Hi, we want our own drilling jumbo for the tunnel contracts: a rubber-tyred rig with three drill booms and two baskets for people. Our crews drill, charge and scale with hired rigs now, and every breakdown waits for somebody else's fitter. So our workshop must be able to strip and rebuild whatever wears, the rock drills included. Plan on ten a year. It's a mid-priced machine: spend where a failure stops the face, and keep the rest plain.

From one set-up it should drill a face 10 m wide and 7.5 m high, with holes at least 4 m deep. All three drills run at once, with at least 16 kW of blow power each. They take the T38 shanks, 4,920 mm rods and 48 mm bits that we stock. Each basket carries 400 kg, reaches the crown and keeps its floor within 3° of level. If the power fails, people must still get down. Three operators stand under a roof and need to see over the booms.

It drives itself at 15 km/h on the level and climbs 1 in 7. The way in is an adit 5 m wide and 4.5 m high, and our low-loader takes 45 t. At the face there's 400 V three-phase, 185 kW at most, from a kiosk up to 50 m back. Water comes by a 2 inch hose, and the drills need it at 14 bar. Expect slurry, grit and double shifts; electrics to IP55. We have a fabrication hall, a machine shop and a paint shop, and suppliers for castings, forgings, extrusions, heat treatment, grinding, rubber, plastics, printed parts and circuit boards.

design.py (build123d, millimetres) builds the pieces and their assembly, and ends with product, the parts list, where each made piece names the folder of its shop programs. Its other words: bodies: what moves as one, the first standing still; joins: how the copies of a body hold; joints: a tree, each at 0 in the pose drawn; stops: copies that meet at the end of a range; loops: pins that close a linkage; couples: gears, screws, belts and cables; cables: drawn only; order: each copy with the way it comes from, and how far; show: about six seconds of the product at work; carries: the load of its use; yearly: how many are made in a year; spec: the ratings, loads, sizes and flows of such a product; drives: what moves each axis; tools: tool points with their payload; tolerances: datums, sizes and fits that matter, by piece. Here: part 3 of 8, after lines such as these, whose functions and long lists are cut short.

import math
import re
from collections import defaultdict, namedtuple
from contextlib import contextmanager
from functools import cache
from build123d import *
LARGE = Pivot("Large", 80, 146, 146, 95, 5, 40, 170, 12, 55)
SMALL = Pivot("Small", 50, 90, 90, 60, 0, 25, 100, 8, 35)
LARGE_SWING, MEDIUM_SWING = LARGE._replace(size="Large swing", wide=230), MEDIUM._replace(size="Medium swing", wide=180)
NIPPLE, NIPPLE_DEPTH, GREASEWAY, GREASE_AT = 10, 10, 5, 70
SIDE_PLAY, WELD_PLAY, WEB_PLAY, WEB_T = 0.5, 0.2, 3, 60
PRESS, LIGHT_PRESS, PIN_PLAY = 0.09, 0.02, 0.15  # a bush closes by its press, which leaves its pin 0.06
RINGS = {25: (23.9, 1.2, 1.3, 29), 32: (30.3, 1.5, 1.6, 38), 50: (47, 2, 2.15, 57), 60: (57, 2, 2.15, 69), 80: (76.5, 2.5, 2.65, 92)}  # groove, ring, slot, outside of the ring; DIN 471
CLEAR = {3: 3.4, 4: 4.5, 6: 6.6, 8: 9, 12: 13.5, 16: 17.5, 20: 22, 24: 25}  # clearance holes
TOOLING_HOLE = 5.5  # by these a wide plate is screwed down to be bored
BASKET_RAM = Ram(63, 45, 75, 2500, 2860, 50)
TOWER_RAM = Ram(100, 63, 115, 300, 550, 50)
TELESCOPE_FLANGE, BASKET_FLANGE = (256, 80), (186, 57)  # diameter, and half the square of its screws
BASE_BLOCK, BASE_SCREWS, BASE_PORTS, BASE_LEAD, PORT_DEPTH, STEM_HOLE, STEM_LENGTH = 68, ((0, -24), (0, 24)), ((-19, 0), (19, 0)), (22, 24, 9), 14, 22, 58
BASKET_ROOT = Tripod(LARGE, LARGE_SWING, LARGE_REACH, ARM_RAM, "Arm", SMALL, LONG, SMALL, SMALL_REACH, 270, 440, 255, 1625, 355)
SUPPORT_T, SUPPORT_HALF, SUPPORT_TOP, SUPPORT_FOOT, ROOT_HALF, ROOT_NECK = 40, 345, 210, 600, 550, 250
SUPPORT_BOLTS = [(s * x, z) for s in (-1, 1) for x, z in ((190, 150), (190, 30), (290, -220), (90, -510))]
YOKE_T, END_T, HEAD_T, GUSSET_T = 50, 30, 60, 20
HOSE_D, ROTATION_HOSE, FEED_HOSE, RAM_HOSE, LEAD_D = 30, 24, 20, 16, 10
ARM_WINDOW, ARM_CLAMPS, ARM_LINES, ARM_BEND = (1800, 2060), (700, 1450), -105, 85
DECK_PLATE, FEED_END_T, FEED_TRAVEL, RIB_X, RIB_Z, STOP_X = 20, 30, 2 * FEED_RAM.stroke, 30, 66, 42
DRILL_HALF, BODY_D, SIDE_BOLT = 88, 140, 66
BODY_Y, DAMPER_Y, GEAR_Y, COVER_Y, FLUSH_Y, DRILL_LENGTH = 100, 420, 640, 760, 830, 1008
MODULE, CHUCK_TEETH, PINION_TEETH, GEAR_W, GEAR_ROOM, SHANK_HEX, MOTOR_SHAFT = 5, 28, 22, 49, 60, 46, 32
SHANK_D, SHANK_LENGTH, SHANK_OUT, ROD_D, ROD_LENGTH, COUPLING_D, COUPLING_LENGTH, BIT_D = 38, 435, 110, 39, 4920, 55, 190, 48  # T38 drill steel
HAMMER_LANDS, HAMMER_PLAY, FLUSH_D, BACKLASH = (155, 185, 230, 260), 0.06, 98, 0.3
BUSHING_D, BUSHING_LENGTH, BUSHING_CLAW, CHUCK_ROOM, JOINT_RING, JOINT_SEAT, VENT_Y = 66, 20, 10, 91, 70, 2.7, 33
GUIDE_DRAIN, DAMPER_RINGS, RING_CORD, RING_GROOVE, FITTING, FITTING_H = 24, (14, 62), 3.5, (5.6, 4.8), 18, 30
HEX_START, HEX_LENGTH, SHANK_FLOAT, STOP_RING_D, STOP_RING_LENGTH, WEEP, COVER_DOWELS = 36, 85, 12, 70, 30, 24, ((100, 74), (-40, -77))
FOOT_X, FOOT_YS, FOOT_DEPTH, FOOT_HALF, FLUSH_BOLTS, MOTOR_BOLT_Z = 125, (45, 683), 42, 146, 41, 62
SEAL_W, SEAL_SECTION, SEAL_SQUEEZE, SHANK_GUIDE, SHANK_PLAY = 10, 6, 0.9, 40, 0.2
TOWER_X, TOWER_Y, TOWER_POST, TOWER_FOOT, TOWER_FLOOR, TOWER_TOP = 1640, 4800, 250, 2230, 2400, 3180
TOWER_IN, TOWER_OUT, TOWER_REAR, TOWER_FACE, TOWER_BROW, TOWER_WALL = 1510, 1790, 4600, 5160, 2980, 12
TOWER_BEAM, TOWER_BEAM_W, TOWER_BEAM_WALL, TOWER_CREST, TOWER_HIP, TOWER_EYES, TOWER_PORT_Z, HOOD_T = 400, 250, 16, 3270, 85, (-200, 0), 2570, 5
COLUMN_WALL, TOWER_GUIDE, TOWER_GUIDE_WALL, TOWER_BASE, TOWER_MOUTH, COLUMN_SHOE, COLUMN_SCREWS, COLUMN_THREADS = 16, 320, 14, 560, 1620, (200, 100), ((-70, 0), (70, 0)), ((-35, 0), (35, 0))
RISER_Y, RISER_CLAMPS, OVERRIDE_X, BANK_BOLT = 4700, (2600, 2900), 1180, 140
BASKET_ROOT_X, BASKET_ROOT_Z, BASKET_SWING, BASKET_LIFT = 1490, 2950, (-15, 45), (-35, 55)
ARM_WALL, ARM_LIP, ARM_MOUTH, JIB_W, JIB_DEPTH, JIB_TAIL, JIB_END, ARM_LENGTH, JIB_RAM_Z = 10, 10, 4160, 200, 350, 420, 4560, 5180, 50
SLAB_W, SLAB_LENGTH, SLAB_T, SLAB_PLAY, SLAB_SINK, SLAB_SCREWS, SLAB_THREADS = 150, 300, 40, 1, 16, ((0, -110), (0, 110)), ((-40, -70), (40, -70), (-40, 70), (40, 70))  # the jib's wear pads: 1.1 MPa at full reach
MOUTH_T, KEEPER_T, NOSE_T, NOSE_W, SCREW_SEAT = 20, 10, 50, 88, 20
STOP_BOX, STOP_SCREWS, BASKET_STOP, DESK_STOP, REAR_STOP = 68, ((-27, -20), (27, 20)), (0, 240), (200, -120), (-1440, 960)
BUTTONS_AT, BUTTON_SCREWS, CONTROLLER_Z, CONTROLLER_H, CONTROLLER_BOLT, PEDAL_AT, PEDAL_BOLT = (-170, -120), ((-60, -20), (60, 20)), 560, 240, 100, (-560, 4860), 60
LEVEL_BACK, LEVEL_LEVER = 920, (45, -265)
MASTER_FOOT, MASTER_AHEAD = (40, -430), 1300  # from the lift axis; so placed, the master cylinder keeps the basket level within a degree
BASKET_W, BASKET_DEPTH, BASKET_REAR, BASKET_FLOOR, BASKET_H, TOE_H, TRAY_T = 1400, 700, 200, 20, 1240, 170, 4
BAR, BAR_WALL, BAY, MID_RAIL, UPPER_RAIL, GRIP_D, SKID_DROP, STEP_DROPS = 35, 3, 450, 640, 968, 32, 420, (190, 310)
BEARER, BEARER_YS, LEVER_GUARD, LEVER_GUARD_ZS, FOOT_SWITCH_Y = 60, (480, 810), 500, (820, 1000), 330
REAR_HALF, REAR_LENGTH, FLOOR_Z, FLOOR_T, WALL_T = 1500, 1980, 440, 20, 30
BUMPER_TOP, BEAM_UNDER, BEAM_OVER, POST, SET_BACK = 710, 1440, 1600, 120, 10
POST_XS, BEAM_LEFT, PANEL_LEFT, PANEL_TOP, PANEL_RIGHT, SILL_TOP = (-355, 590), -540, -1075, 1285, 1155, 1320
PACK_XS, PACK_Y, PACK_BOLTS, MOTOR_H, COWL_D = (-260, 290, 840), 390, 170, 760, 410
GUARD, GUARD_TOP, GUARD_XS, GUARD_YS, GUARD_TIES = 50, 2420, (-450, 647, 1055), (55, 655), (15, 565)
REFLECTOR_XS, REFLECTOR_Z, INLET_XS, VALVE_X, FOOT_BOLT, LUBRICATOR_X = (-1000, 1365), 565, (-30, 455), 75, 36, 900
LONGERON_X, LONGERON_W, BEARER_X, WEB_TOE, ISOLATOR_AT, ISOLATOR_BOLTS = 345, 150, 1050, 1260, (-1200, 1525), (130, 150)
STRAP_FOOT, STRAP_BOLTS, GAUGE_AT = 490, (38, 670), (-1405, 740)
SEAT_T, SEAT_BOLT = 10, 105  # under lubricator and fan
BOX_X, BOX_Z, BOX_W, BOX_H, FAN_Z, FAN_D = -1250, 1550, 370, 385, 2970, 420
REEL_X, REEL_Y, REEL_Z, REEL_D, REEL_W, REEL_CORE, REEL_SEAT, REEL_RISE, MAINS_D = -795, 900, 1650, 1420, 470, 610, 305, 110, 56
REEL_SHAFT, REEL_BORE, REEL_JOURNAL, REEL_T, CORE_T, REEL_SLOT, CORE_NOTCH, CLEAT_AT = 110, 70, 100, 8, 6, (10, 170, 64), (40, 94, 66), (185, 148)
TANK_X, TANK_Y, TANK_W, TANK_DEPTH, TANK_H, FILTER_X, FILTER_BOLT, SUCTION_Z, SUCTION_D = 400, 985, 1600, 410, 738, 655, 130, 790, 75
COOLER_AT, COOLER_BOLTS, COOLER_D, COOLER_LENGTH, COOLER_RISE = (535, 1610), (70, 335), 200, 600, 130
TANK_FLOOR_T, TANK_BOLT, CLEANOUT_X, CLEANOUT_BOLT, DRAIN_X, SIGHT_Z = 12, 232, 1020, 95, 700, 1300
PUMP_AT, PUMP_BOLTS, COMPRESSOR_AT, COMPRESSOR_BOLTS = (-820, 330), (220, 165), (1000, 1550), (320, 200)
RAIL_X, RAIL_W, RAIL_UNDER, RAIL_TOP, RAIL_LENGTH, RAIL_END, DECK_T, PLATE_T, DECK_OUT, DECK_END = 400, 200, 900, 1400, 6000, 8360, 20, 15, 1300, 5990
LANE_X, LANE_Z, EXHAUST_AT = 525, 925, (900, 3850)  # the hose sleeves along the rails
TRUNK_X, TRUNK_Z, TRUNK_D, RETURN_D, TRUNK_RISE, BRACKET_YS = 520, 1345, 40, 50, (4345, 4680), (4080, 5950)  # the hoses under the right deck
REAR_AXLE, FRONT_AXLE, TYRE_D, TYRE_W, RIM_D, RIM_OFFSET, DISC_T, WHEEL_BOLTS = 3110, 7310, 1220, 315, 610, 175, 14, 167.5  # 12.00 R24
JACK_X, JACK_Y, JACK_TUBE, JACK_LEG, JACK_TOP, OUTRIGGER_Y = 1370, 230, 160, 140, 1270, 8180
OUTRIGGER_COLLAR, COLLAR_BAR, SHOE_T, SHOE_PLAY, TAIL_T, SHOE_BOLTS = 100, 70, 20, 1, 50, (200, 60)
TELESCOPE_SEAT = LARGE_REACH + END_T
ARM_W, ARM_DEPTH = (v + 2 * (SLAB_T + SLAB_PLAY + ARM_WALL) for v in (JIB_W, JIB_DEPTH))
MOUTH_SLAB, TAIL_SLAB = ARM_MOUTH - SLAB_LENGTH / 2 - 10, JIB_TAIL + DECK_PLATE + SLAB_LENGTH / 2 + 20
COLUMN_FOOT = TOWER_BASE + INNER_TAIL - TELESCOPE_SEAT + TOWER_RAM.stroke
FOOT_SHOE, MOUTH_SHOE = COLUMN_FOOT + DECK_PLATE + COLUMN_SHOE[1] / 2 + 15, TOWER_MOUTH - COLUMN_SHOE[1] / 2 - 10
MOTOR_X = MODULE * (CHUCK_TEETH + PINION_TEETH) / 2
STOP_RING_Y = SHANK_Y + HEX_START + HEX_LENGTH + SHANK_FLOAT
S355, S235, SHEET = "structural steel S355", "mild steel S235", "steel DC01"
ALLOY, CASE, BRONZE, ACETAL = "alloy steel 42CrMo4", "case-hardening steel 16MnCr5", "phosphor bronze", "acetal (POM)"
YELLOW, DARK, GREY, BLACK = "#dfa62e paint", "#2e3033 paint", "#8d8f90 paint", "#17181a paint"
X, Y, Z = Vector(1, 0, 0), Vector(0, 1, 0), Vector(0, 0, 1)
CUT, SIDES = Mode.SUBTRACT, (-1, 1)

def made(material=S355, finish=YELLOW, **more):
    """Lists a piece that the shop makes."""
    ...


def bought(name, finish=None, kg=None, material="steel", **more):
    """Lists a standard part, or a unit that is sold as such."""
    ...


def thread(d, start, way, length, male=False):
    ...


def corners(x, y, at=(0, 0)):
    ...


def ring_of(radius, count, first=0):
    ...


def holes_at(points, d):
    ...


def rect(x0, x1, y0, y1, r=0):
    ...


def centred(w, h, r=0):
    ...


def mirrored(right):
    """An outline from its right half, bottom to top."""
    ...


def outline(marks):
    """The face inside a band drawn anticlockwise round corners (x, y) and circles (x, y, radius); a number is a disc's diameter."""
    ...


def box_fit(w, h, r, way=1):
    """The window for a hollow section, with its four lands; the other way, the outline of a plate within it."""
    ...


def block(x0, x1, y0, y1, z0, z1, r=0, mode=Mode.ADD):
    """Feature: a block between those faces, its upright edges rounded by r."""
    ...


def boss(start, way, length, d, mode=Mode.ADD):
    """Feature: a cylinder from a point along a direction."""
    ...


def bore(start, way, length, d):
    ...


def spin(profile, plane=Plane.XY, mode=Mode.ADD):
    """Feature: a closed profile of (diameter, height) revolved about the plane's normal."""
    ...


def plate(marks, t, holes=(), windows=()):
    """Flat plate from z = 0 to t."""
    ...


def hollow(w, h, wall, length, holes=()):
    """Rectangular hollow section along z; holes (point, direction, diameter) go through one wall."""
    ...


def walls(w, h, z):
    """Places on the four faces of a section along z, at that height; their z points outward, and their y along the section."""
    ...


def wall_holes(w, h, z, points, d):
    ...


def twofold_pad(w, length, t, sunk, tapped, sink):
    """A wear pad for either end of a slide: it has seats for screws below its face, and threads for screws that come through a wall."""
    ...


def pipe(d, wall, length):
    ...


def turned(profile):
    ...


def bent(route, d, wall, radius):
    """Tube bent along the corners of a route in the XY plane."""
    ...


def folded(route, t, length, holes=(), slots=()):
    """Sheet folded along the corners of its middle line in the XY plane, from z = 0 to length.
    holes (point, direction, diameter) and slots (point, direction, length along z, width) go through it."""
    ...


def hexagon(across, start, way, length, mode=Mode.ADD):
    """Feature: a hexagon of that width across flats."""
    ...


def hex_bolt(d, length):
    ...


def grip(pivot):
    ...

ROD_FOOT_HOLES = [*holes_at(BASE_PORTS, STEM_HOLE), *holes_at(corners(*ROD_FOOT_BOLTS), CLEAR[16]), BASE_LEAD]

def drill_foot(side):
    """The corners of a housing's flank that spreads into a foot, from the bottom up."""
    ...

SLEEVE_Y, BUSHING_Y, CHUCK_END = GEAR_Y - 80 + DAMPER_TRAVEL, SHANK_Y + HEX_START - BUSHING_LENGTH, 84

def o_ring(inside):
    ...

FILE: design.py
@bought("ORING 21x3.5")
def make_chamber_port_ring():
    return o_ring(21)


@bought("ORING 9x3.5")
def make_pilot_port_ring():
    return o_ring(9)


@made(CASE, "steel")
def make_stop_ring():
    """Takes the shank's pull and its idle blows, and backs the rear flushing seal; what passes that seal weeps out through it."""
    seat, hole = STOP_RING_D + 0.04, SHANK_D + 0.6
    with BuildPart() as part:
        spin([(hole, 0), (seat, 0), (seat, WEEP - 3), (seat - 4, WEEP - 3), (seat - 4, WEEP + 3), (seat, WEEP + 3), (seat, STOP_RING_LENGTH - 1), (seat - 2, STOP_RING_LENGTH), (hole, STOP_RING_LENGTH)])
        bore((0, 0, WEEP), -Y, STOP_RING_D, GREASEWAY)
    return part.part


def gear_case(length, flank):
    """Feature: the outline that the gear housing and its cover share, but for the flank away from the motor."""
    extrude(outline([(MOTOR_X + 35, 40 - DRILL_HALF, 40), (MOTOR_X + 35, DRILL_HALF - 40, 40), *flank[::-1]]), length, dir=Z)
    bore((0, 0, 0), Z, length, LARGE.bush)


@made(ALLOY, BLACK)
def make_gear_housing():
    length = COVER_Y - GEAR_Y
    with BuildPart() as part:
        gear_case(length, drill_foot(-1))
        bore((0, 0, 0), Z, 4, BODY_D)
        for x, teeth in ((0, CHUCK_TEETH), (MOTOR_X, PINION_TEETH)):
            bore((x, 0, length), -Z, GEAR_ROOM, MODULE * (teeth + 2) + 4)
        bore((MOTOR_X, 0, 0), Z, length, 50)
        bore((0, DRILL_HALF, length - GEAR_ROOM / 2), -Y, DRILL_HALF, FITTING)  # oil mist for gears and shank
        for p in COVER_DOWELS:
            bore((*p, length), -Z, 20, 10)
        for p in corners(SIDE_BOLT, SIDE_BOLT):
            bore((*p, 0), Z, length, CLEAR[16])
        for side in SIDES:
            bore((side * FOOT_X, -DRILL_HALF, FOOT_YS[1] - GEAR_Y), Y, FOOT_DEPTH, 16)
            bore((MOTOR_X, side * MOTOR_BOLT_Z, 0), Z, 28, 12)
    return part.part


@made(ALLOY, BLACK)
def make_gear_cover():
    length = FLUSH_Y - COVER_Y
    with BuildPart() as part:
        gear_case(length, [(16 - DRILL_HALF, side * (DRILL_HALF - 16), 16) for side in SIDES])
        for p in corners(SIDE_BOLT, SIDE_BOLT):
            bore((*p, 0), Z, length, 16)
        for p in corners(FLUSH_BOLTS + 3, FLUSH_BOLTS + 3):
            bore((*p, length), -Z, 28, 12)
        for p in COVER_DOWELS:
            bore((*p, 0), Z, length, 10)
    return part.part


@made("stainless steel 304", BLACK)
def make_flushing_head():
    length, seat, deep = DRILL_LENGTH - FLUSH_Y, SHANK_D + 2 * SEAL_SECTION, SHANK_GUIDE + SEAL_W
    rear, shoulder = STOP_RING_Y - FLUSH_Y, STOP_RING_Y - FLUSH_Y + STOP_RING_LENGTH
    with BuildPart() as part:
        spin([(STOP_RING_D, rear), (LARGE.bush - 2, rear), (LARGE.bush - 0.1, rear + 1), (LARGE.bush - 0.1, 0), (148, 0), (148, 20), (FLUSH_D, 20), (FLUSH_D, length - 30), (70, length), (seat, length),
              (seat, length - deep), (SHANK_D + 4, length - deep), (SHANK_D + 4, shoulder + SEAL_W), (seat, shoulder + SEAL_W), (seat, shoulder), (STOP_RING_D, shoulder)])
        for p in corners(FLUSH_BOLTS + 3, FLUSH_BOLTS + 3):
            bore((*p, 0), Z, 20, CLEAR[12])
        bore((0, FLUSH_D / 2, length / 2), -Y, FLUSH_D / 2, FITTING)  # flushing water
        bore((0, 0, rear + WEEP), -Y, FLUSH_D, GREASEWAY)
    return part.part


def gear_face(teeth):
    """Involute spur teeth, 20 degrees; one tooth points along x."""
    pitch = MODULE * teeth / 2
    base, root, tip = pitch * math.cos(math.radians(20)), pitch - 1.25 * MODULE, pitch + MODULE
    involute = lambda r: math.tan(math.acos(min(base / r, 1))) - math.acos(min(base / r, 1))
    half = lambda r: math.degrees((math.pi * MODULE / 2 - BACKLASH) / (2 * pitch) + involute(pitch) - involute(r))
    radii = [base + (tip - base) * k / 4 for k in range(5)]
    edges = []
    for k in range(teeth):
        on = lambda r, angle: Vector(r, 0).rotate(Axis.Z, 360 * k / teeth + angle)
        heel, knee = (half(base) + math.degrees(width / root) for width in (1.55, 0.42))  # the fillet that the hob leaves
        edges += [Edge.make_three_point_arc(on(root, -heel), on(root + 1, -knee), on(base, -half(base))), Edge.make_spline([on(r, -half(r)) for r in radii]), Edge.make_three_point_arc(on(tip, -half(tip)), on(tip, 0), on(tip, half(tip))),
                  Edge.make_spline([on(r, half(r)) for r in reversed(radii)]), Edge.make_three_point_arc(on(base, half(base)), on(root + 1, knee), on(root, heel)),
                  Edge.make_three_point_arc(on(root, heel), on(root, 180 / teeth), on(root, 360 / teeth - heel))]
    return Face(Wire(edges))


@made(CASE, "steel")
def make_rotation_chuck():
    journal, end = LARGE.pin - PIN_PLAY, CHUCK_END
    with BuildPart() as part:
        extrude(gear_face(CHUCK_TEETH), GEAR_W / 2, dir=Z, both=True)
        spin([(0, -end), (journal - 2, -end), (journal, 1 - end), (journal, end - 1), (journal - 2, end), (0, end)])
        hexagon(SHANK_HEX, (0, 0, -end), Z, 2 * end, CUT)
        bore((0, 0, -end), Z, CHUCK_ROOM, BUSHING_D)
    return part.part


@made(CASE, "steel")
def make_rotation_pinion():
    """It slips onto the motor's keyed shaft, between a shoulder and a circlip."""
    with BuildPart() as part:
        extrude(gear_face(PINION_TEETH), GEAR_W / 2, dir=Z, both=True)
        Cylinder(MOTOR_SHAFT / 2, GEAR_W, mode=CUT)
        block(0, MOTOR_SHAFT / 2 + 3.3, -5, 5, -GEAR_W, GEAR_W, mode=CUT)  # DIN 6885 keyway, 10 wide
    return part.part


ROTATION_MOTOR = "orbital hydraulic motor 160 cm3, 430 Nm, 380 rpm, keyed 32 mm shaft with circlip groove, with speed encoder"


@bought(ROTATION_MOTOR, BLACK, 9)
def make_rotation_motor():
    with BuildPart() as part:
        extrude(outline([(0, -MOTOR_BOLT_Z, 15), (0, 0, 48), (0, MOTOR_BOLT_Z, 15), (0, 0, 48)]), 16, dir=-Z)
        spin([(0, -190), (80, -190), (90, -180), (90, 0), (49.9, 0), (49.9, 40), (0, 40)])
        spin([(0, 40), (MOTOR_SHAFT, 40), (MOTOR_SHAFT, -40), (44, -40), (44, -60), (0, -60)], mode=CUT)
        for side in SIDES:
            bore((0, side * MOTOR_BOLT_Z, 0), -Z, 16, CLEAR[12])
    return part.part


@bought(ROTATION_MOTOR, "steel", 1.5)
def make_rotation_motor_shaft():
    seat, end, fit = COVER_Y - GEAR_Y - GEAR_ROOM / 2 - GEAR_W / 2, COVER_Y - GEAR_Y - 1, MOTOR_SHAFT - 0.03
    (groove, _, slot, _), clip = RINGS[MOTOR_SHAFT], seat + GEAR_W + 0.1
    with BuildPart() as part:
        spin([(0, -59.9), (43.8, -59.9), (43.8, -40.1), (MOTOR_SHAFT - 0.1, -40.1), (MOTOR_SHAFT - 0.1, 42), (40, 42), (40, seat), (fit, seat), (fit, clip),
              (groove, clip), (groove, clip + slot), (fit, clip + slot), (fit, end - 0.5), (fit - 1, end), (0, end)])
        block(0, MOTOR_SHAFT / 2 + 3, -4.98, 4.98, seat + 2, clip - 2)  # its key
    return part.part


@bought("diaphragm accumulator 0.32 l, 250 bar, charged with nitrogen, M18 x 1.5 port", BLACK, 3, threads=[thread(FITTING, (0, 0, 0), -Z, 11, True)])
def make_accumulator():
    return turned([(0, -11), (FITTING, -11), (FITTING, 0), (32, 0), (32, 14), (84, 14), (96, 22), (96, 52), (80, 70), (24, 78), (24, 84), (0, 84)])


@bought("diaphragm accumulator 0.075 l, 250 bar, charged with nitrogen, M18 x 1.5 port", BLACK, 0.7, threads=[thread(FITTING, (0, 0, 0), -Z, 12, True)])
def make_damper_accumulator():
    return turned([(0, -12), (FITTING, -12), (FITTING, 2), (30, 2), (30, 12), (64, 26), (64, 56), (50, 70), (20, 76), (0, 76)])


@bought("side bolt M16 x 810, 10.9, with thread lock", "blackened steel", threads=[thread(16, (0, 0, -750), -Z, 60, True)])
def make_side_bolt():
    return hex_bolt(16, 810)


def rope_thread(d, z, way, length, male):
    return {"male": male, "d": d, "pitch": 15.6 if d == SHANK_D else 12.7, "from": [0, 0, z], "to": [0, 0, z + way * length]}


@bought("shank adapter T38 x 435", "steel", threads=[rope_thread(SHANK_D, SHANK_LENGTH, -1, COUPLING_LENGTH / 2, True)])
def make_shank_adapter():
    with BuildPart() as part:
        boss((0, 0, 0), Z, SHANK_LENGTH, SHANK_D)
        hexagon(SHANK_HEX - SHANK_PLAY, (0, 0, HEX_START), Z, HEX_LENGTH)
        bore((0, 0, SHANK_LENGTH), -Z, 205, 12)
        bore((0, SHANK_D / 2, 236), -Y, SHANK_D / 2, 10)
    return part.part


@bought("coupling sleeve T38, 55 x 190", "steel", threads=[rope_thread(SHANK_D, 0, 1, COUPLING_LENGTH, False)])
def make_rod_coupling():
    return pipe(COUPLING_D, (COUPLING_D - SHANK_D) / 2, COUPLING_LENGTH)


@bought("drifter rod T38 to R32, round 39 x 4920", "blackened steel", threads=[rope_thread(SHANK_D, 0, 1, COUPLING_LENGTH / 2, True), rope_thread(32, ROD_LENGTH, -1, 50, True)])
def make_drill_rod():
    end = COUPLING_LENGTH / 2
    return turned([(12, 0), (SHANK_D, 0), (SHANK_D, end), (ROD_D, end), (ROD_D, ROD_LENGTH - 50), (32, ROD_LENGTH - 50), (32, ROD_LENGTH), (12, ROD_LENGTH)])


@bought("button bit R32, 48", "steel", threads=[rope_thread(32, 0, -1, 50, False)])
def make_drill_bit():
    with BuildPart() as part:
        spin([(32, -50), (43, -50), (43, 30), (BIT_D, 60), (BIT_D - 10, 68), (8, 68), (8, 0), (32, 0)])
        with Locations(*[(*p, 66) for p in ring_of(14, 6)]):
            Sphere(5)  # carbide buttons
    return part.part


# ================================================================ basket boom and basket

@made(S355, DARK)
def make_tower_post():
    """The sliding column."""
    foot = COLUMN_FOOT + DECK_PLATE
    return hollow(TOWER_POST, TOWER_POST, COLUMN_WALL, TOWER_FLOOR - foot, wall_holes(TOWER_POST, TOWER_POST, FOOT_SHOE - foot, COLUMN_SCREWS, 12))


@made(S355, DARK)
def make_column_foot():
    return plate(centred(TOWER_POST + 16, TOWER_POST + 16, 24), DECK_PLATE, [(0, 0, TOWER_RAM.tube + 1), *holes_at(corners(BASKET_FLANGE[1], BASKET_FLANGE[1]), 12)])


@made(BRONZE, "bronze")
def make_column_shoe():
    return twofold_pad(*COLUMN_SHOE, SHOE_T, COLUMN_SCREWS, COLUMN_THREADS, SLAB_SINK - 2)


@made(S355, DARK)
def make_tower_guide():
    return hollow(TOWER_GUIDE, TOWER_GUIDE, TOWER_GUIDE_WALL, TOWER_MOUTH - TOWER_BASE, wall_holes(TOWER_GUIDE, TOWER_GUIDE, MOUTH_SHOE - TOWER_BASE, COLUMN_THREADS, CLEAR[12]))


@made(S355, DARK)
def make_tower_belt():
    """Three ring the guide: at its mouth, and above and below the beam, into which they lead the column's prying."""
    return plate(centred(TOWER_BEAM, TOWER_BEAM, 40), END_T, windows=[box_fit(TOWER_GUIDE, TOWER_GUIDE, 1.5 * TOWER_GUIDE_WALL)])


@made(S355, DARK)
def make_tower_base():
    return plate(centred(TOWER_GUIDE + 24, TOWER_GUIDE + 24, 30), END_T, [*ROD_FOOT_HOLES, (110, 110, STEM_HOLE)])  # the last is a drain


@made()
def make_tower_collar():
    return hollow(300, 300, 12, TOWER_FLOOR - TOWER_FOOT)


@made()
def make_tower_floor():
    """The housing's floor; a second closes it under the hood."""
    rear, face, inner = TOWER_REAR - 8, TOWER_FACE - SUPPORT_T, BASKET_ROOT_X - SUPPORT_HALF + 40
    return plate([(TOWER_IN - 8, rear), (TOWER_OUT + 8, rear), (TOWER_OUT + 8, face), (inner, face), (inner, face - 75), (TOWER_IN - 8, TOWER_Y - 20)], END_T)

def hood():
    """The corners of the outer hip and of the brow over the right tower, anticlockwise from outside."""
    z, face = TOWER_BROW + END_T, TOWER_FACE - SUPPORT_T
    rear_in, rear_out, top_in, top_out = Vector(TOWER_IN, TOWER_REAR, z), Vector(TOWER_OUT, TOWER_REAR, z), Vector(TOWER_IN + TOWER_HIP, face, TOWER_TOP), Vector(TOWER_OUT - TOWER_HIP, face, TOWER_TOP)
    return {"Tower hip": [rear_out, Vector(TOWER_OUT, face, z), top_out], "Tower brow": [rear_in, rear_out, top_out, top_in]}


def facet(points, side=1):
    """The plane of a sheet through those corners; on the left it is turned over."""
    a, b, c = (Vector(side * p.X, p.Y, p.Z) for p in points[:3])
    return Plane(a, x_dir=b - a, z_dir=(b - a).cross(c - a)).offset(HOOD_T * min(side, 0))


def hood_sheet(name):
    points = hood()[name]
    return plate([tuple(facet(points).to_local_coords(p))[:2] for p in points], HOOD_T)


@made(S235)
def make_tower_brow():
    return hood_sheet("Tower brow")


@made(S235)
def make_tower_hip():
    return hood_sheet("Tower hip")


@made()
def make_tower_side():
    return plate(rect(TOWER_REAR, TOWER_FACE - SUPPORT_T, TOWER_FLOOR + END_T, TOWER_BROW), TOWER_WALL)


@made(S235)
def make_tower_cover():
    half = (TOWER_OUT - TOWER_IN) / 2 - TOWER_WALL
    return plate(rect(-half, half, TOWER_FLOOR + END_T, TOWER_BROW), HOOD_T, [(0, TOWER_PORT_Z, 50)], [rect(-6, 6, TOWER_FLOOR + END_T + 15, TOWER_PORT_Z - 40, 5)])  # the encoders' lead comes out here


WING_RUN = Vector(BASKET_ROOT_X - SUPPORT_HALF + 25 - (TOWER_IN - 12), TOWER_FACE - SUPPORT_T - 12 - (TOWER_Y + 20))


@made()
def make_tower_wing():
    return plate(rect(0, round(WING_RUN.length), 0, TOWER_BROW - TOWER_FLOOR - END_T), TOWER_WALL)


@made()
def make_tower_face():
    """Its outer shoulder follows the hood, and its crest has lifting eyes."""
    brow, roof, crest = (z - BASKET_ROOT_Z for z in (TOWER_BROW, TOWER_TOP, TOWER_CREST))
    half = SUPPORT_HALF - 20
    edge = [(-half, -SUPPORT_FOOT, 20), (half, -SUPPORT_FOOT, 20), (half - 25, brow, 20), (TOWER_OUT - TOWER_HIP - BASKET_ROOT_X, roof, 50), (40, crest - 60, 60), (130 - half, crest - 60, 60), (20 - half, roof - 20, 40)]
    return plate(edge, SUPPORT_T, [*holes_at(SUPPORT_BOLTS, 24), *[(x, crest - 55, 50) for x in TOWER_EYES]])


@made()
def make_arm_support_plate():
    edge = [(SUPPORT_HALF - 30, 30 - SUPPORT_FOOT, 30), (SUPPORT_HALF - 30, -200, 30), (SUPPORT_HALF - 140, SUPPORT_TOP - 30, 30)]
    return plate(mirrored(edge), SUPPORT_T, holes_at(SUPPORT_BOLTS, CLEAR[24]))


def arm_plate(half, windows=()):
    """One of the four plates of the arm's welded box; x runs along the arm."""
    return plate(rect(TELESCOPE_SEAT, ARM_MOUTH, -half, half), ARM_WALL, [(MOUTH_SLAB + y, x, CLEAR[12]) for x, y in SLAB_THREADS], windows)


@made()
def make_arm_flange():
    return arm_plate(ARM_W / 2 + ARM_LIP)


@made()
def make_arm_outer_web():
    return arm_plate(ARM_DEPTH / 2 - ARM_WALL)


@made()
def make_arm_inner_web():
    return arm_plate(ARM_DEPTH / 2 - ARM_WALL, [rect(*ARM_WINDOW, ARM_LINES - 60, ARM_LINES + 60, 20)])


@made()
def make_arm_root_plate():
    return plate(centred(ARM_W + 24, ARM_DEPTH + 24, 12), END_T, [(x, z + JIB_RAM_Z, d) for x, z, d in ROD_FOOT_HOLES])


@made()
def make_arm_yoke():
    """A bar under the arm, for its two cylinders' forks."""
    wide, low = BASKET_ROOT.head_aside + grip(SMALL) / 2 - 4, -BASKET_ROOT.head_below
    return plate(mirrored([(wide, low - 50, 12), (wide, low + 50, 12), (ARM_W / 2, -ARM_DEPTH / 2)]), YOKE_T)


def link_underside(y):
    """Height of the large cross link's taper, that far ahead of the lift axis."""
    heel = Vector(LARGE.link / 2 - LARGE.offset, -LARGE_SWING.wide / 2)
    normal = math.atan2(heel.Y, heel.X) + math.acos(LARGE.link / 2 / heel.length)
    return (LARGE.link / 2 - y * math.cos(normal)) / math.sin(normal)


@made()
def make_master_blade():
    """A pair hangs from the cross link, behind the swing of the arm's root plate, and carries the master cylinder's foot."""
    y, z = MASTER_FOOT
    return plate([(-88, link_underside(-88)), (-88, -370), (y, z, SMALL.link / 2), (-5, -300), (-5, link_underside(-5))], SMALL.lug,
                 [(y, z, SMALL.pin), (y - SMALL.lock_at, z, SMALL.lock), *holes_at(corners(20, 80, (-46, -260)), TOOLING_HOLE)])


@made()
def make_arm_mouth():
    return plate(centred(ARM_W + 30, ARM_DEPTH + 30, 12), MOUTH_T, windows=[centred(ARM_W - 2 * ARM_WALL + 2, ARM_DEPTH - 2 * ARM_WALL + 2, 10)])


@made(ACETAL, "black plastic")
def make_jib_pad():
    """Four ride on the jib's tail, and four line the arm's mouth."""
    return twofold_pad(SLAB_W, SLAB_LENGTH, SLAB_T, SLAB_SCREWS, SLAB_THREADS, SLAB_SINK)


def tail_seats():
    """On the jib; the pads on its flanks lie above the hoses."""
    return [Plane(face.origin + Y * JIB_RAM_Z * abs(face.z_dir.X), face.x_dir, face.z_dir) for face in walls(JIB_W, JIB_DEPTH, TAIL_SLAB - JIB_TAIL - DECK_PLATE)]


def jib_windows():
    """The hoses pass by the outer one."""
    return [rect(side * 60 - 24, side * 60 + 24, ARM_LINES - 54, ARM_LINES + 54, 8) for side in SIDES]


@made()
def make_basket_jib():
    return hollow(JIB_W, JIB_DEPTH, ARM_WALL, JIB_END - JIB_TAIL - DECK_PLATE, [(seat.from_local_coords(p), -seat.z_dir, 12) for seat in tail_seats() for p in SLAB_SCREWS])


@made()
def make_jib_tail_plate():
    return plate(centred(JIB_W, JIB_DEPTH, 15), DECK_PLATE, [(0, JIB_RAM_Z, BASKET_RAM.tube + 1), *holes_at(corners(BASKET_FLANGE[1], BASKET_FLANGE[1], (0, JIB_RAM_Z)), 12)], jib_windows())


@made()
def make_jib_end_plate():
    return plate(centred(JIB_W + 16, JIB_DEPTH + 16, 20), DECK_PLATE, windows=jib_windows())


@made()
def make_jib_nose():
    back = JIB_END + DECK_PLATE - ARM_LENGTH
    return plate([(back, -160), (0, 0, 70), (back, 160)], NOSE_T, [(0, 0, 88 + WELD_PLAY)])


@made()
def make_nose_hub():
    """It is short enough for the scatter of the basket's welded cheeks."""
    return turned([(SMALL.bush + 2, NOSE_W), (88, NOSE_W), (88, 0), (SMALL.bush + 2, 0), (SMALL.bush, 1), (SMALL.bush, NOSE_W - 1)])


@made()
def make_basket_cheek():
    """The floor's two bearers lie in its notches."""
    nose, half, low = BASKET_REAR + BASKET_DEPTH - 30, (BEARER + 1) / 2, BASKET_FLOOR - BEARER
    notches = [p for y in BEARER_YS[::-1] for p in ((y + half, BASKET_FLOOR), (y + half, low), (y - half, low), (y - half, BASKET_FLOOR))]
    return plate([(*LEVEL_LEVER, SMALL.link / 2), (nose, low - 30), (nose, BASKET_FLOOR), *notches, (BASKET_REAR, BASKET_FLOOR), (BASKET_REAR, 290), (110, 290), (0, 0, 55)], SMALL.lug,
                 [(0, 0, SMALL.pin), (*LEVEL_LEVER, SMALL.pin), (SMALL.lock_at, 0, SMALL.lock), (LEVEL_LEVER[0], LEVEL_LEVER[1] + SMALL.lock_at, SMALL.lock),
                  *holes_at(corners(50, 110, (140, -60)), TOOLING_HOLE)])


@made(S235)
def make_basket_tray():
    rear, front, floor = BASKET_REAR + TRAY_T / 2, BASKET_REAR + BASKET_DEPTH - TRAY_T / 2, BASKET_FLOOR + TRAY_T / 2
    drains = [((BASKET_REAR + BASKET_DEPTH / 2, floor, z), Y, 30) for z in (200, BASKET_W - 200)]
    return folded([(rear, BASKET_FLOOR + TOE_H), (rear, floor), (front, floor), (front, BASKET_FLOOR + TOE_H)], TRAY_T, BASKET_W, drains)


@made(S355)
def make_basket_bearer():
    return hollow(BEARER, BEARER, 4, BASKET_W)


@made(S235)
def make_toe_board():
    return plate(rect(0, BASKET_DEPTH, 0, TOE_H, 8), TRAY_T)


BASKET_ROWS = BASKET_REAR + 30, BASKET_REAR + BASKET_DEPTH - 30


@made(S235)
def make_basket_post():
    return hollow(BAR, BAR, BAR_WALL, BASKET_H - BAR - TRAY_T)


@made(S235)
def make_basket_top_rail():
    return hollow(BAR, BAR, BAR_WALL, BASKET_W + 40)


@made(S235)
def make_basket_side_rail():
    return hollow(BAR, BAR, BAR_WALL, BASKET_ROWS[1] - BASKET_ROWS[0] - BAR)


@made(S235)
def make_basket_knee_rail():
    return hollow(BAR, BAR, BAR_WALL, BAY - BAR)


@made(S235)
def make_basket_skid():
    return bent([(BASKET_ROWS[0], 0), (BASKET_ROWS[0], -SKID_DROP), (BASKET_ROWS[1], -SKID_DROP), (BASKET_ROWS[1], 0)], BAR, 3, 2 * BAR)


@made(S235)
def make_skid_brace():
    return plate([(0, -190), (470, 0), (395, 0), (0, -160)], 10)


def stop_holes(x, y):
    return [(x + u, y + v, 4) for u, v in STOP_SCREWS]


@made(S235)
def make_control_plate():
    return plate(rect(-(BAY - BAR) / 2, (BAY - BAR) / 2, 0, 290), PLATE_T, [(-BANK_BOLT, 110, 12), (BANK_BOLT, 110, 12), *stop_holes(*BASKET_STOP)])


@made(S235)
def make_lever_guard():
    """One below the levers and one above them keep a man's back off the knobs."""
    rear = BASKET_ROWS[0] + BAR / 2
    return bent([(-BAY / 2, rear), (-BAY / 2, LEVER_GUARD), (BAY / 2, LEVER_GUARD), (BAY / 2, rear)], GRIP_D, 3, 2 * GRIP_D)


@bought("enabling foot switch, three positions, under a steel hood, 24 V, IP65", "#e08a1e paint", 2, "aluminium")
def make_foot_switch():
    with BuildPart() as part:
        block(-SEAT_BOLT - 15, SEAT_BOLT + 15, -25, 25, 0, 8, 8)
        block(-78, 78, -70, 150, 0, 130, 12)
        block(-73, 73, -20, 150, 8, 125, mode=CUT)
        extrude(Plane.YZ * outline([(-30, 8), (120, 8), (120, 20), (-30, 45)]), 40, dir=X, both=True)
        for side in SIDES:
            bore((side * SEAT_BOLT, 0, 0), Z, 8, CLEAR[8])
    return part.part


@made(S235, "#8b9478 paint")
def make_tool_board():
    return plate(rect(-(BAY - BAR) / 2, (BAY - BAR) / 2, 0, UPPER_RAIL - MID_RAIL - 50 - BAR / 2), TRAY_T)


@made(S235)
def make_basket_lamp_stand():
    return plate([(0, 0), (130, 0), (130, 680), (70, 680), (70, 50), (0, 50)], SEAT_T, [(100, 650, 8)])


def lever_valve(columns, rows=(0,)):
    """A bank of hand-lever valves standing on z = 0, a bolt hole at each end."""
    half = 25 * columns
    with BuildPart() as part:
        block(-half - 60, half + 60, -50, 50, 0, 15, 10)
        block(-half - 15, half + 15, -70, 70, 0, 90, 8)
        for x in range(25 - half, half, 50):
            for y in rows:
                boss((x, y, 90), Z, 110, 10)
                boss((x, y, 180), Z, 30, 28)
        for side in SIDES:
            bore((side * (half + 40), 0, 0), Z, 15, CLEAR[12])
    return part.part


@bought("directional valve bank, 4 spring-centred hand levers that lock in the middle until lifted, 250 bar, with relief valve and a 24 V enabling valve", "#d08a2a paint", 16)
def make_basket_valve_bank():
    return lever_valve(4)


@bought("override valve bank for the ground, 4 hand levers, 250 bar, with selector and hand pump", "#d08a2a paint", 21)
def make_override_valve_bank():
    with BuildPart() as part:
        add(lever_valve(4))
        boss((0, -60, 45), -Y, 90, 60)
        boss((0, -130, 45), X + Z * 0.5, 300, 16)  # the pump's handle
    return part.part


@bought("emergency stop station 68 x 68, 40 mm head, 2 NC, IP65, with M20 glands", "red plastic", 0.15, "ABS")
def make_emergency_stop_station():
    with BuildPart() as part:
        block(-STOP_BOX / 2, STOP_BOX / 2, -STOP_BOX / 2, STOP_BOX / 2, 0, 53, 4)
        spin([(0, 53), (29.5, 53), (29.5, 73), (40, 73), (40, 86), (28, 92), (0, 92)])
        for p in STOP_SCREWS:
            bore((*p, 0), Z, 4, CLEAR[4])
            bore((*p, 4), Z, 49, 9)
    return part.part


@bought("button station 140 x 68: lit start, stop and reset, IP65, with M20 glands", "#e08a1e plastic", 0.3, "ABS")
def make_button_station():
    with BuildPart() as part:
        block(-70, 70, -STOP_BOX / 2, STOP_BOX / 2, 0, 53, 4)
        for x in (-36, 0, 36):
            boss((x, 0, 53), Z, 12, 29)
        for p in BUTTON_SCREWS:
            bore((*p, 0), Z, 4, CLEAR[4])
            bore((*p, 4), Z, 49, 9)
    return part.part


# ================================================================ rear frame

FLOOR_TOP, DECK_TOP, AXLE_Z, WALL_Y = FLOOR_Z + FLOOR_T, RAIL_TOP + DECK_T, TYRE_D / 2, REAR_LENGTH + WALL_T
POST_Y = SET_BACK + POST / 2


@made()
def make_rear_floor():
    jacks = [rect(s * JACK_X - 72, s * JACK_X + 72, JACK_Y - 72, JACK_Y + 72, 6) for s in SIDES]
    return plate(rect(-REAR_HALF, REAR_HALF, 0, REAR_LENGTH), FLOOR_T, holes_at(corners(*PUMP_BOLTS, PUMP_AT) + corners(*COMPRESSOR_BOLTS, COMPRESSOR_AT) + corners(*ISOLATOR_BOLTS, ISOLATOR_AT) + corners(*COOLER_BOLTS, COOLER_AT), 16), jacks)


def twins(d, *names):
    return {f"{name} {k}": d for name in names for k in (1, 2)}


def layer(level, lines, edge=None):
    """Lines side by side at that level of a bundle, from an edge or else centred: each one's diameter and its place."""
    edge, laid = edge or -sum(lines.values()) / 2, {}
    for name, d in lines.items():
        laid[name] = d, edge + d / 2, level
        edge += d
    return laid


TRUNK = {**layer(0, {**{f"{name} {k}": d for k in (1, 2, 3) for name, d in (("pressure", TRUNK_D), ("rotation", ROTATION_HOSE))}, "water": TRUNK_D}, TRUNK_X),
         **layer(-(TRUNK_D + RETURN_D) / 2, {**{f"return {k}": RETURN_D for k in (1, 2, 3)}, "drain": ROTATION_HOSE, "air": HOSE_D, "harness": 20}, TRUNK_X)}
TRUNK_XS = TRUNK_X - 8, max(x + d / 2 for d, x, _ in TRUNK.values()) + 4


def trunk_window(side):
    return rect(*sorted(side * x for x in TRUNK_XS), TRUNK_Z - TRUNK_D / 2 - RETURN_D - 8, TRUNK_Z + TRUNK_D / 2 + 8, 12)


@made()
def make_rear_wall():
    return plate(mirrored([(REAR_HALF, FLOOR_Z), (REAR_HALF, PANEL_TOP), (DECK_OUT, RAIL_TOP)]), WALL_T, [(s * (LANE_X + 5), LANE_Z, 50) for s in SIDES], [trunk_window(-1)])


@made()
def make_rear_side():
    rear = SET_BACK + POST
    return plate([(rear, FLOOR_TOP), (REAR_LENGTH, FLOOR_TOP), (REAR_LENGTH, PANEL_TOP), (rear, PANEL_TOP)], PLATE_T, windows=[rect(y, y + 650, 720, 1130, 80) for y in (420, 1200)])


def floor_girder(rear, front):
    """As high as the bumper; the oil tank is bolted on it."""
    high = BUMPER_TOP - FLOOR_TOP
    return hollow(LONGERON_W, high, 12, front - rear, [((0, high / 2, TANK_Y + s * TANK_BOLT - rear), -Y, 12) for s in SIDES])


@made()
def make_rear_longeron():
    """Carries the bumper, and with it the rear jacks and the power packs, to the rails."""
    return floor_girder(SET_BACK + POST, REAR_LENGTH)


@made()
def make_tank_bearer():
    return floor_girder(TANK_Y - TANK_BOLT - 30, TANK_Y + TANK_BOLT + 30)


@made()
def make_jack_filler():
    return plate(rect(-JACK_TUBE / 2 + 12, JACK_TUBE / 2 - 12, FLOOR_TOP, BUMPER_TOP - 18), JACK_Y - JACK_TUBE / 2 - SET_BACK - POST)


@made()
def make_rear_web():
    return plate([(WEB_TOE, BUMPER_TOP), (REAR_LENGTH, BUMPER_TOP), (REAR_LENGTH, RAIL_TOP), (1450, RAIL_TOP)], FLOOR_T)


@made()
def make_bumper():
    high = BUMPER_TOP - FLOOR_TOP
    holes = [((-POST / 2, REFLECTOR_Z - FLOOR_TOP - high / 2, REAR_HALF + x), X, 8) for x in REFLECTOR_XS]
    holes += [((0, high / 2, REAR_HALF + x + s * FOOT_BOLT), -Y, 12) for x in (*INLET_XS, VALVE_X) for s in SIDES]
    holes += [((-POST / 2, STRAP_BOLTS[1] - FLOOR_TOP - high / 2, REAR_HALF + x + s * STRAP_BOLTS[0]), X, 12) for x in POST_XS for s in SIDES]
    return hollow(POST, high, 12, 2 * REAR_HALF, holes)


@made()
def make_rear_post():
    return hollow(POST, POST, 8, BEAM_UNDER - BUMPER_TOP)


@made()
def make_post_strap():
    return plate(rect(-POST / 2, POST / 2, 0, 280, 6), SET_BACK, [(s * STRAP_BOLTS[0], STRAP_BOLTS[1] - STRAP_FOOT, CLEAR[12]) for s in SIDES])


@made()
def make_corner_post():
    return hollow(50, 100, 5, BEAM_UNDER - BUMPER_TOP)


@made()
def make_rear_beam():
    return hollow(POST, BEAM_OVER - BEAM_UNDER, 8, REAR_HALF - BEAM_LEFT)


@made()
def make_reel_sill():
    return hollow(POST, 150, 8, POST_XS[0] - POST / 2 - PANEL_LEFT)


@made()
def make_sill_post():
    return hollow(POST, POST, 8, SILL_TOP - BUMPER_TOP)


@made()
def make_left_panel():
    return plate(rect(-REAR_HALF, PANEL_LEFT, FLOOR_TOP, PANEL_TOP), SET_BACK, [*stop_holes(*REAR_STOP), (*GAUGE_AT, NIPPLE)])


@made()
def make_right_panel():
    return plate(rect(PANEL_RIGHT, REAR_HALF - 50, BUMPER_TOP, BEAM_UNDER), 5)


@made()
def make_sill_filler():
    return plate(rect(BEAM_LEFT, POST_XS[0] - POST / 2, SILL_TOP, BEAM_UNDER), SET_BACK)


@made(S355, DARK)
def make_box_bracket():
    return plate(rect(BOX_X - BOX_W / 2 + 10, PANEL_LEFT, 1100, BOX_Z + 150, 10), SET_BACK, [(BOX_X + s * 120, BOX_Z, CLEAR[12]) for s in SIDES] + [(BOX_X, BOX_Z + 90, 30)])


@bought("junction box 370 x 385 x 130, IP66, with earth-fault relay", "white paint", 9, threads=[thread(12, (s * 120, 0, 0), Z, 20) for s in SIDES])
def make_junction_box():
    with BuildPart() as part:
        with BuildSketch() as face:
            Rectangle(BOX_W, BOX_H)
            chamfer(face.vertices().group_by(Axis.Y)[-1].sort_by(Axis.X)[0], 55)
        extrude(amount=SET_BACK + POST)
        for side in SIDES:
            bore((side * 120, 0, 0), Z, 20, 12)
    return part.part


@bought("round reflector 120 mm, M8 stud", "white plastic", 0.1, "acrylic", threads=[thread(8, (0, 0, 0), -Z, 10, True)])
def make_reflector():
    return turned([(0, -10), (8, -10), (8, 0), (120, 0), (120, 12), (100, 14), (100, 9), (70, 9), (60, 13), (0, 14)])


@bought("glycerine-filled pressure gauge 63, 0 to 25 bar, rear connection M10 x 1", "white paint", 0.2, "stainless steel 304", threads=[thread(NIPPLE, (0, 0, 0), -Z, 20, True)])
def make_water_gauge():
    return turned([(0, -20), (NIPPLE, -20), (NIPPLE, 0), (63, 0), (63, 22), (68, 22), (68, 30), (58, 30), (58, 27), (0, 27)])


def bumper_foot():
    """Feature: the foot of what is bolted on the bumper."""
    block(-50, 50, -40, 40, 0, 12, 10)
    for side in SIDES:
        bore((side * FOOT_BOLT, 0, 0), Z, 12, CLEAR[12])


@bought("water inlet: pot strainer with check valve, 2 inch claw coupling and three outlets, on a foot", "#8a7440 paint", 9)
def make_water_inlet():
    neck = Plane((0, 0, 197), x_dir=X, z_dir=-Y - Z * 0.6)
    with BuildPart() as part:
        bumper_foot()
        block(-12, 12, -25, 25, 0, 110)
        spin([(0, 95), (70, 95), (88, 108), (88, 262), (102, 262), (102, 278), (70, 298), (0, 302)])
        hexagon(30, (0, 0, 298), Z, 18)
        spin([(0, 0), (66, 0), (66, 100), (96, 104), (96, 128), (50, 128), (50, 60), (0, 60)], neck)
        for side in SIDES:  # claws
            extrude(neck.offset(112) * outline(rect(side * 46 - 6, side * 46 + 6, -14, 14)), 34, dir=neck.z_dir)
        for way, length in ((Y, 110), (X, 52), (-X, 52)):  # the outlet ahead, and one to either side; those not used are plugged
            boss((0, 0, 135), way, length, 52)
        hexagon(60, (0, 80, 135), Y, 20)
    return part.part


@bought("angle stop valve, 2 inch, with hand wheel, on a foot", "#d8402e paint", 7)
def make_water_valve():
    spindle = Plane((0, 0, 255), z_dir=Y)
    with BuildPart() as part:
        bumper_foot()
        block(-8, 8, 26, 40, 0, 240)
        spin([(0, -62), (24, -62), (24, -42), (14, -42), (14, -12), (34, -12), (44, 20), (76, 20), (76, 32), (60, 32), (78, 52), (78, 86), (56, 100), (0, 100)], spindle)
        hexagon(32, (0, -24, 255), Y, 14)  # gland nut
        boss((0, 68, 255), -X, 46, 54)
        spin([(72, -57), (94, -57), (100, -54), (100, -46), (94, -43), (72, -43)], spindle)  # the wheel's rim and spokes
        for x, z in ring_of(1, 5, 90):
            boss((6 * x, -50, 255 + 6 * z), Vector(x, 0, z), 36, 6)
    return part.part


@bought("water booster pump 400 V 11 kW, 300 l/min, 14 bar", GREY, 140)
def make_water_pump():
    with BuildPart() as part:
        block(-250, 250, -185, 185, 0, 20, 20)
        block(-170, 170, -70, 70, 0, 380, 15)
        spin([(0, -230), (240, -230), (290, -200), (290, 90), (180, 100), (180, 150), (300, 160), (300, 240), (120, 270), (0, 270)], Plane((0, 0, 470), z_dir=X))
        for p in corners(*PUMP_BOLTS):
            bore((*p, 0), Z, 20, CLEAR[16])
    return part.part


@bought("screw compressor 400 V 7.5 kW, 17.5 l/s at 6 bar", GREY, 190)
def make_compressor():
    with BuildPart() as part:
        block(-350, 350, -230, 230, 0, 20, 20)
        boss((-280, 0, 170), X, 560, 320)  # air receiver
        block(-250, 250, -130, 130, 280, 380, 20)
        boss((-270, 0, 490), X, 340, 260)
        block(60, 270, -110, 110, 380, 640, 25)
        for p in corners(*COMPRESSOR_BOLTS):
            bore((*p, 0), Z, 20, CLEAR[16])
    return part.part


@bought("enclosed switch-disconnector, 3 poles, 400 V 400 A, IP65, with padlockable handle and two glands", GREY, 32)
def make_mains_isolator():
    with BuildPart() as part:
        block(-150, 150, -180, 180, 0, 20, 15)
        block(-100, 100, -200, 200, 0, 650, 12)
        boss((-100, 0, 470), -X, 25, 90)
        block(-160, -125, -15, 15, 370, 510, 8)  # its handle, at the side's window
        for p in corners(*ISOLATOR_BOLTS):
            bore((*p, 0), Z, 20, CLEAR[16])
    return part.part


# ================================================================ power packs, tank, reel and cabinet

@made()
def make_motor_deck():
    holes = [(*p, 16) for x in PACK_XS for p in corners(PACK_BOLTS, PACK_BOLTS, (x, PACK_Y))]
    return plate(rect(BEAM_LEFT, REAR_HALF, SET_BACK + POST, 680), FLOOR_T, holes + [(x, PACK_Y, 380) for x in PACK_XS])


@made(S355, DARK)
def make_deck_post():
    return hollow(POST, POST, 8, BEAM_OVER - FLOOR_T - FLOOR_TOP)


BELL_BOLTS = corners(117, 117)


@bought("three-phase induction motor 400 V 55 kW, 1480 rpm, upright on its flange", "#d69a28 paint", 390, threads=[thread(12, (*p, 0), Z, 20) for p in BELL_BOLTS])
def make_pump_motor():
    with BuildPart() as part:
        spin([(0, -130), (60, -130), (60, 0), (330, 0), (330, 70), (400, 80), (400, 150), (350, 150), (350, MOTOR_H - 235), (COWL_D, MOTOR_H - 235),
              (COWL_D, MOTOR_H - 100), (COWL_D - 8, MOTOR_H - 95), (COWL_D - 8, MOTOR_H - 25), (COWL_D - 60, MOTOR_H), (0, MOTOR_H)])
        with BuildSketch(Plane.XY.offset(150)):
            with PolarLocations(182, 20, 9):
                Rectangle(36, 8)  # cooling fins
        extrude(amount=MOTOR_H - 385)
        block(-220, 220, -220, 220, 0, 20, 50)
        block(-102, 102, -255, -150, 165, 335, 14)  # terminal box
        extrude(Plane.XZ.offset(255) * outline(rect(-88, 88, 172, 328, 12)), 6, dir=-Y)  # its lid
        for x, z in corners(74, 64, (0, 250)):
            boss((x, -261, z), -Y, 5, 12)
        block(-95, 95, -205, -150, 335, MOTOR_H - 250, 30)
        block(-50, 50, -207, -205, 400, 460)  # rating plate
        for way in (X, Y, -X, -Y):  # the cowl's screws
            boss(way * (COWL_D / 2 - 2) + Z * (MOTOR_H - 145), way, 4, 32)
            hexagon(18, way * COWL_D / 2 + Z * (MOTOR_H - 145), way, 9)
        for p in corners(PACK_BOLTS, PACK_BOLTS):
            bore((*p, 0), Z, 20, CLEAR[16])
        for p in BELL_BOLTS:
            bore((*p, 0), Z, 20, 12)
    return part.part


@bought("axial piston pump 100 cm3 with power regulator, and gear pumps of 42 and 8 cm3, 250 bar, bell housing and coupling", BLACK, 125, "cast iron")
def make_pump_stack():
    with BuildPart() as part:
        spin([(60, 0), (370, 0), (370, -20), (290, -20), (250, -150), (130, -150), (130, -195), (185, -220), (220, -260), (232, -300), (232, -340), (150, -340), (150, -530), (0, -530), (0, -132), (60, -132)])
        block(-105, 105, -105, 105, -175, -150, 25)  # the piston pump's flange
        block(-140, 140, -115, 115, -465, -335, 60)  # its port block and suction port
        boss((0, 0, -400), Y, 150, 110)
        block(-105, 105, -145, -100, -400, -340, 10)  # power regulator, with its two caps
        for x in (-70, 70):
            boss((x, -145, -370), -Y, 8, 46)
            hexagon(19, (x, -153, -370), -Y, 8)
        block(-45, 45, -135, -100, -458, -408, 8)  # pressure cut-off
        boss((0, -135, -285), Y, 40, 64)  # cover of the swash plate's pivot
        hexagon(27, (0, -135, -285), -Y, 10)
        for side in SIDES:
            for z, d in ((-375, 44), (-440, 32)):  # case drain and pilot port
                boss((0, -45, z), X * side, 150, d)
                hexagon(d - 14, (side * 150, -45, z), X * side, 14)
            block(side * 105 - 14, side * 105 + 14, -40, 40, -700, -610, 6)  # the gear pump's port flanges
            for y, z in corners(24, 30, (0, -655)):
                hexagon(16, (side * 119, y, z), X * side, 7)
        # The gear pumps, from the top: flange, front cover, gear case, rear cover, neck, port plate, second gear case
        for half, deep, top, foot, r in ((112, 80, -505, -528, 30), (88, 72, -528, -575, 45), (102, 82, -575, -725, 60), (92, 74, -725, -748, 40), (70, 62, -748, -765, 50), (112, 95, -765, -795, 15), (88, 82, -795, -862, 45)):
            block(-half, half, -deep, min(deep, 82), foot, top, r)
        for x, y in corners(88, 55):
            hexagon(18, (x, y, -505), Z, 9)
            hexagon(18, (0.6 * x, 0.8 * y, -862), -Z, 8)
        for x in (-75, 0, 75):  # the port plate's plugs
            hexagon(22, (x, -95, -780), -Y, 10)
        for x in (-36, 36):  # ribs over the tie bolts
            boss((x, -78, -725), Z, 150, 30)
        for p in BELL_BOLTS:
            bore((*p, 0), -Z, 20, CLEAR[12])
    return part.part


@made(S235)
def make_guard_post():
    return hollow(GUARD, GUARD, 4, GUARD_TOP - GUARD - BEAM_OVER)


GUARD_LEFT, GUARD_LENGTH = GUARD_XS[0] - GUARD / 2, GUARD_XS[2] - GUARD_XS[0] + GUARD


@made(S235)
def make_guard_rail():
    """Its left end is bevelled."""
    with BuildPart() as part:
        add(hollow(GUARD, GUARD, 4, GUARD_LENGTH))
        split(bisect_by=Plane((0, 0, GUARD / 2), z_dir=Z - Y))
    return part.part


@made(S235)
def make_guard_tie():
    return hollow(GUARD, GUARD, 4, GUARD_YS[1] - GUARD_YS[0] - GUARD)


@made(S235)
def make_guard_seat():
    return plate(centred(2 * SEAT_BOLT + 30, GUARD, 8), SEAT_T, [(s * SEAT_BOLT, 0, 8) for s in SIDES])


@bought("rock drill lubricator, 10 l, with sight glass", "#3b4250 paint", 14)
def make_lubricator():
    with BuildPart() as part:
        block(-SEAT_BOLT - 15, SEAT_BOLT + 15, -25, 25, 0, 8, 8)
        block(-85, 85, -60, 60, 0, 400, 12)
        boss((0, -70, 300), Y, 15, 110)
        for side in SIDES:
            bore((side * SEAT_BOLT, 0, 0), Z, 8, CLEAR[8])
    return part.part


FAN = "pedestal fan 420 mm, with a 24 V 60 W motor and a wire guard"


@bought(FAN, "#c9cdd2 paint", 5)
def make_fan_stand():
    rise = FAN_Z - GUARD_TOP - SEAT_T
    with BuildPart() as part:
        block(-24, 24, -SEAT_BOLT - 15, SEAT_BOLT + 15, 0, 8, 8)
        spin([(0, 0), (48, 0), (48, 130), (26, 140), (26, rise), (0, rise)])
        boss((0, -40, rise), Y, 130, 100)
        spin([(FAN_D - 8, 20), (FAN_D, 20), (FAN_D, 110), (FAN_D - 8, 110)], Plane((0, 0, rise), z_dir=-Y))
        for p in ring_of(1, 8, 22.5):
            boss((0, -24, rise), Vector(p[0], 0, p[1]), FAN_D / 2 - 2, 5)
        bore((0, -40, rise), Y, 60, 12)
        for side in SIDES:
            bore((0, side * SEAT_BOLT, 0), Z, 8, CLEAR[8])
    return part.part


@bought(FAN, "#2c64a8 plastic", 0.4, "PP")
def make_fan_rotor():
    with BuildPart() as part:
        spin([(0, -59.9), (11.9, -59.9), (11.9, 0.2), (110, 0.2), (110, 60), (70, 75), (0, 78)])
        for k in range(4):
            extrude(Rot(0, 0, 90 * k) * Pos(0, 0, 34) * Rot(20, 0, 0) * outline([(42, 0, 38), (114, 0, 84)]), 3, both=True)
    return part.part


TANK_FOOT = BUMPER_TOP + TANK_FLOOR_T
LID_TOP, TANK_BOLTS = TANK_FOOT + TANK_H + PLATE_T, [(x, TANK_Y + s * TANK_BOLT) for x in (-LONGERON_X, LONGERON_X, BEARER_X) for s in SIDES]


@made(S235)
def make_tank_floor():
    x, y = TANK_W / 2 + 20, TANK_BOLT + 20
    return plate(rect(TANK_X - x, TANK_X + x, TANK_Y - y, TANK_Y + y, 15), TANK_FLOOR_T, [*holes_at(TANK_BOLTS, CLEAR[12]), (DRAIN_X, TANK_Y, FITTING)])


def tank_wall(holes):
    x, y = TANK_W / 2, TANK_DEPTH / 2
    return folded([(-x, y + 2.5), (-x, -y), (x - 2.5, -y)], 5, TANK_H, holes)


@made(S235)
def make_tank_rear_wall():
    return tank_wall([((x - TANK_X, -TANK_DEPTH / 2, SUCTION_Z - TANK_FOOT), Y, SUCTION_D + WELD_PLAY) for x in PACK_XS])


@made(S235)
def make_tank_front_wall():
    return tank_wall([((-TANK_W / 2, 0, SIGHT_Z - TANK_FOOT), X, FITTING)])


@made(S235)
def make_suction_stub():
    return pipe(SUCTION_D, 4, 120)


@bought("suction shut-off valve DN 65, with lever and a clamp collar for 75 mm tube", "#8a7440 paint", 3.5)
def make_suction_valve():
    with BuildPart() as part:
        spin([(SUCTION_D, -30), (100, -30), (100, 40), (SUCTION_D, 50), (SUCTION_D, 90), (65, 90), (65, 0), (SUCTION_D, 0)])
        boss((0, 45, 20), Y, 30, 26)
        block(-12, 12, 70, 78, 5, 140)
    return part.part


@made(S235)
def make_tank_lid():
    bolts = [(FILTER_X - TANK_X + s * FILTER_BOLT, 0) for s in SIDES] + corners(CLEANOUT_BOLT, CLEANOUT_BOLT, (CLEANOUT_X - TANK_X, 0))
    return plate(centred(TANK_W + 30, TANK_DEPTH + 30, 15), PLATE_T, [*holes_at(bolts, 12), (FILTER_X - TANK_X, 0, 100), (CLEANOUT_X - TANK_X, 0, 220)])


@bought("clean-out cover 300 with gasket, filler neck, strainer and cap", "aluminium", 3, "aluminium")
def make_cleanout_cover():
    with BuildPart() as part:
        spin([(0, 0), (300, 0), (300, 12), (70, 12), (70, 60), (90, 60), (90, 90), (0, 95)])
        for p in corners(CLEANOUT_BOLT, CLEANOUT_BOLT):
            bore((*p, 0), Z, 12, CLEAR[12])
    return part.part


@bought("oil sight glass M18 x 1.5 with sealing ring", "brass", 0.03, "brass", threads=[thread(FITTING, (0, 0, 0), -Z, 9, True)])
def make_sight_glass():
    with BuildPart() as part:
        boss((0, 0, 0), -Z, 9, FITTING)
        boss((0, 0, 0), Z, 4, 24)
        hexagon(19, (0, 0, 4), Z, 8)
    return part.part


@bought("return filter 16 um, 700 l/min, with breather, oil level and temperature switches", "#b88f35 paint", 38)
def make_return_filter():
    with BuildPart() as part:
        block(-150, 150, -60, 60, 0, 15, 20)
        spin([(0, -300), (98, -300), (98, 0), (150, 0), (150, 520), (110, 540), (110, 640), (150, 660), (150, 1000), (190, 1010), (190, 1130), (225, 1135), (225, 1195), (170, 1215), (0, 1215)])
        for side in SIDES:
            bore((side * FILTER_BOLT, 0, 0), Z, 15, CLEAR[12])
    return part.part


@bought("shell-and-tube oil cooler, water-cooled, 60 kW, 700 l/min, with three inlets and a 3 bar bypass", GREY, 70)
def make_oil_cooler():
    x, y = COOLER_BOLTS
    with BuildPart() as part:
        block(-x - 22, x + 22, -y - 20, y + 20, 0, 20, 10)
        for side in SIDES:
            block(-x, x, side * 200 - 15, side * 200 + 15, 0, COOLER_RISE)
        boss((0, -COOLER_LENGTH / 2, COOLER_RISE), Y, COOLER_LENGTH, COOLER_D)
        for p in corners(x, y):
            bore((*p, 0), Z, 20, CLEAR[16])
    return part.part

@made(S235, "#5d6a55 paint")
def make_reel_flange():
    windows = [[(*Vector(r, 0).rotate(Axis.Z, a + 45 * k), )[:2] + (30,) for r, a in ((400, -12), (610, -15), (610, 15), (400, 12))] for k in range(8)]
    return plate(REEL_D, REEL_T, [(0, 0, REEL_SHAFT + WELD_PLAY), *holes_at(ring_of(190, 4, 40)[1:], 150)], windows)  # the cleat is reached through the hand holes
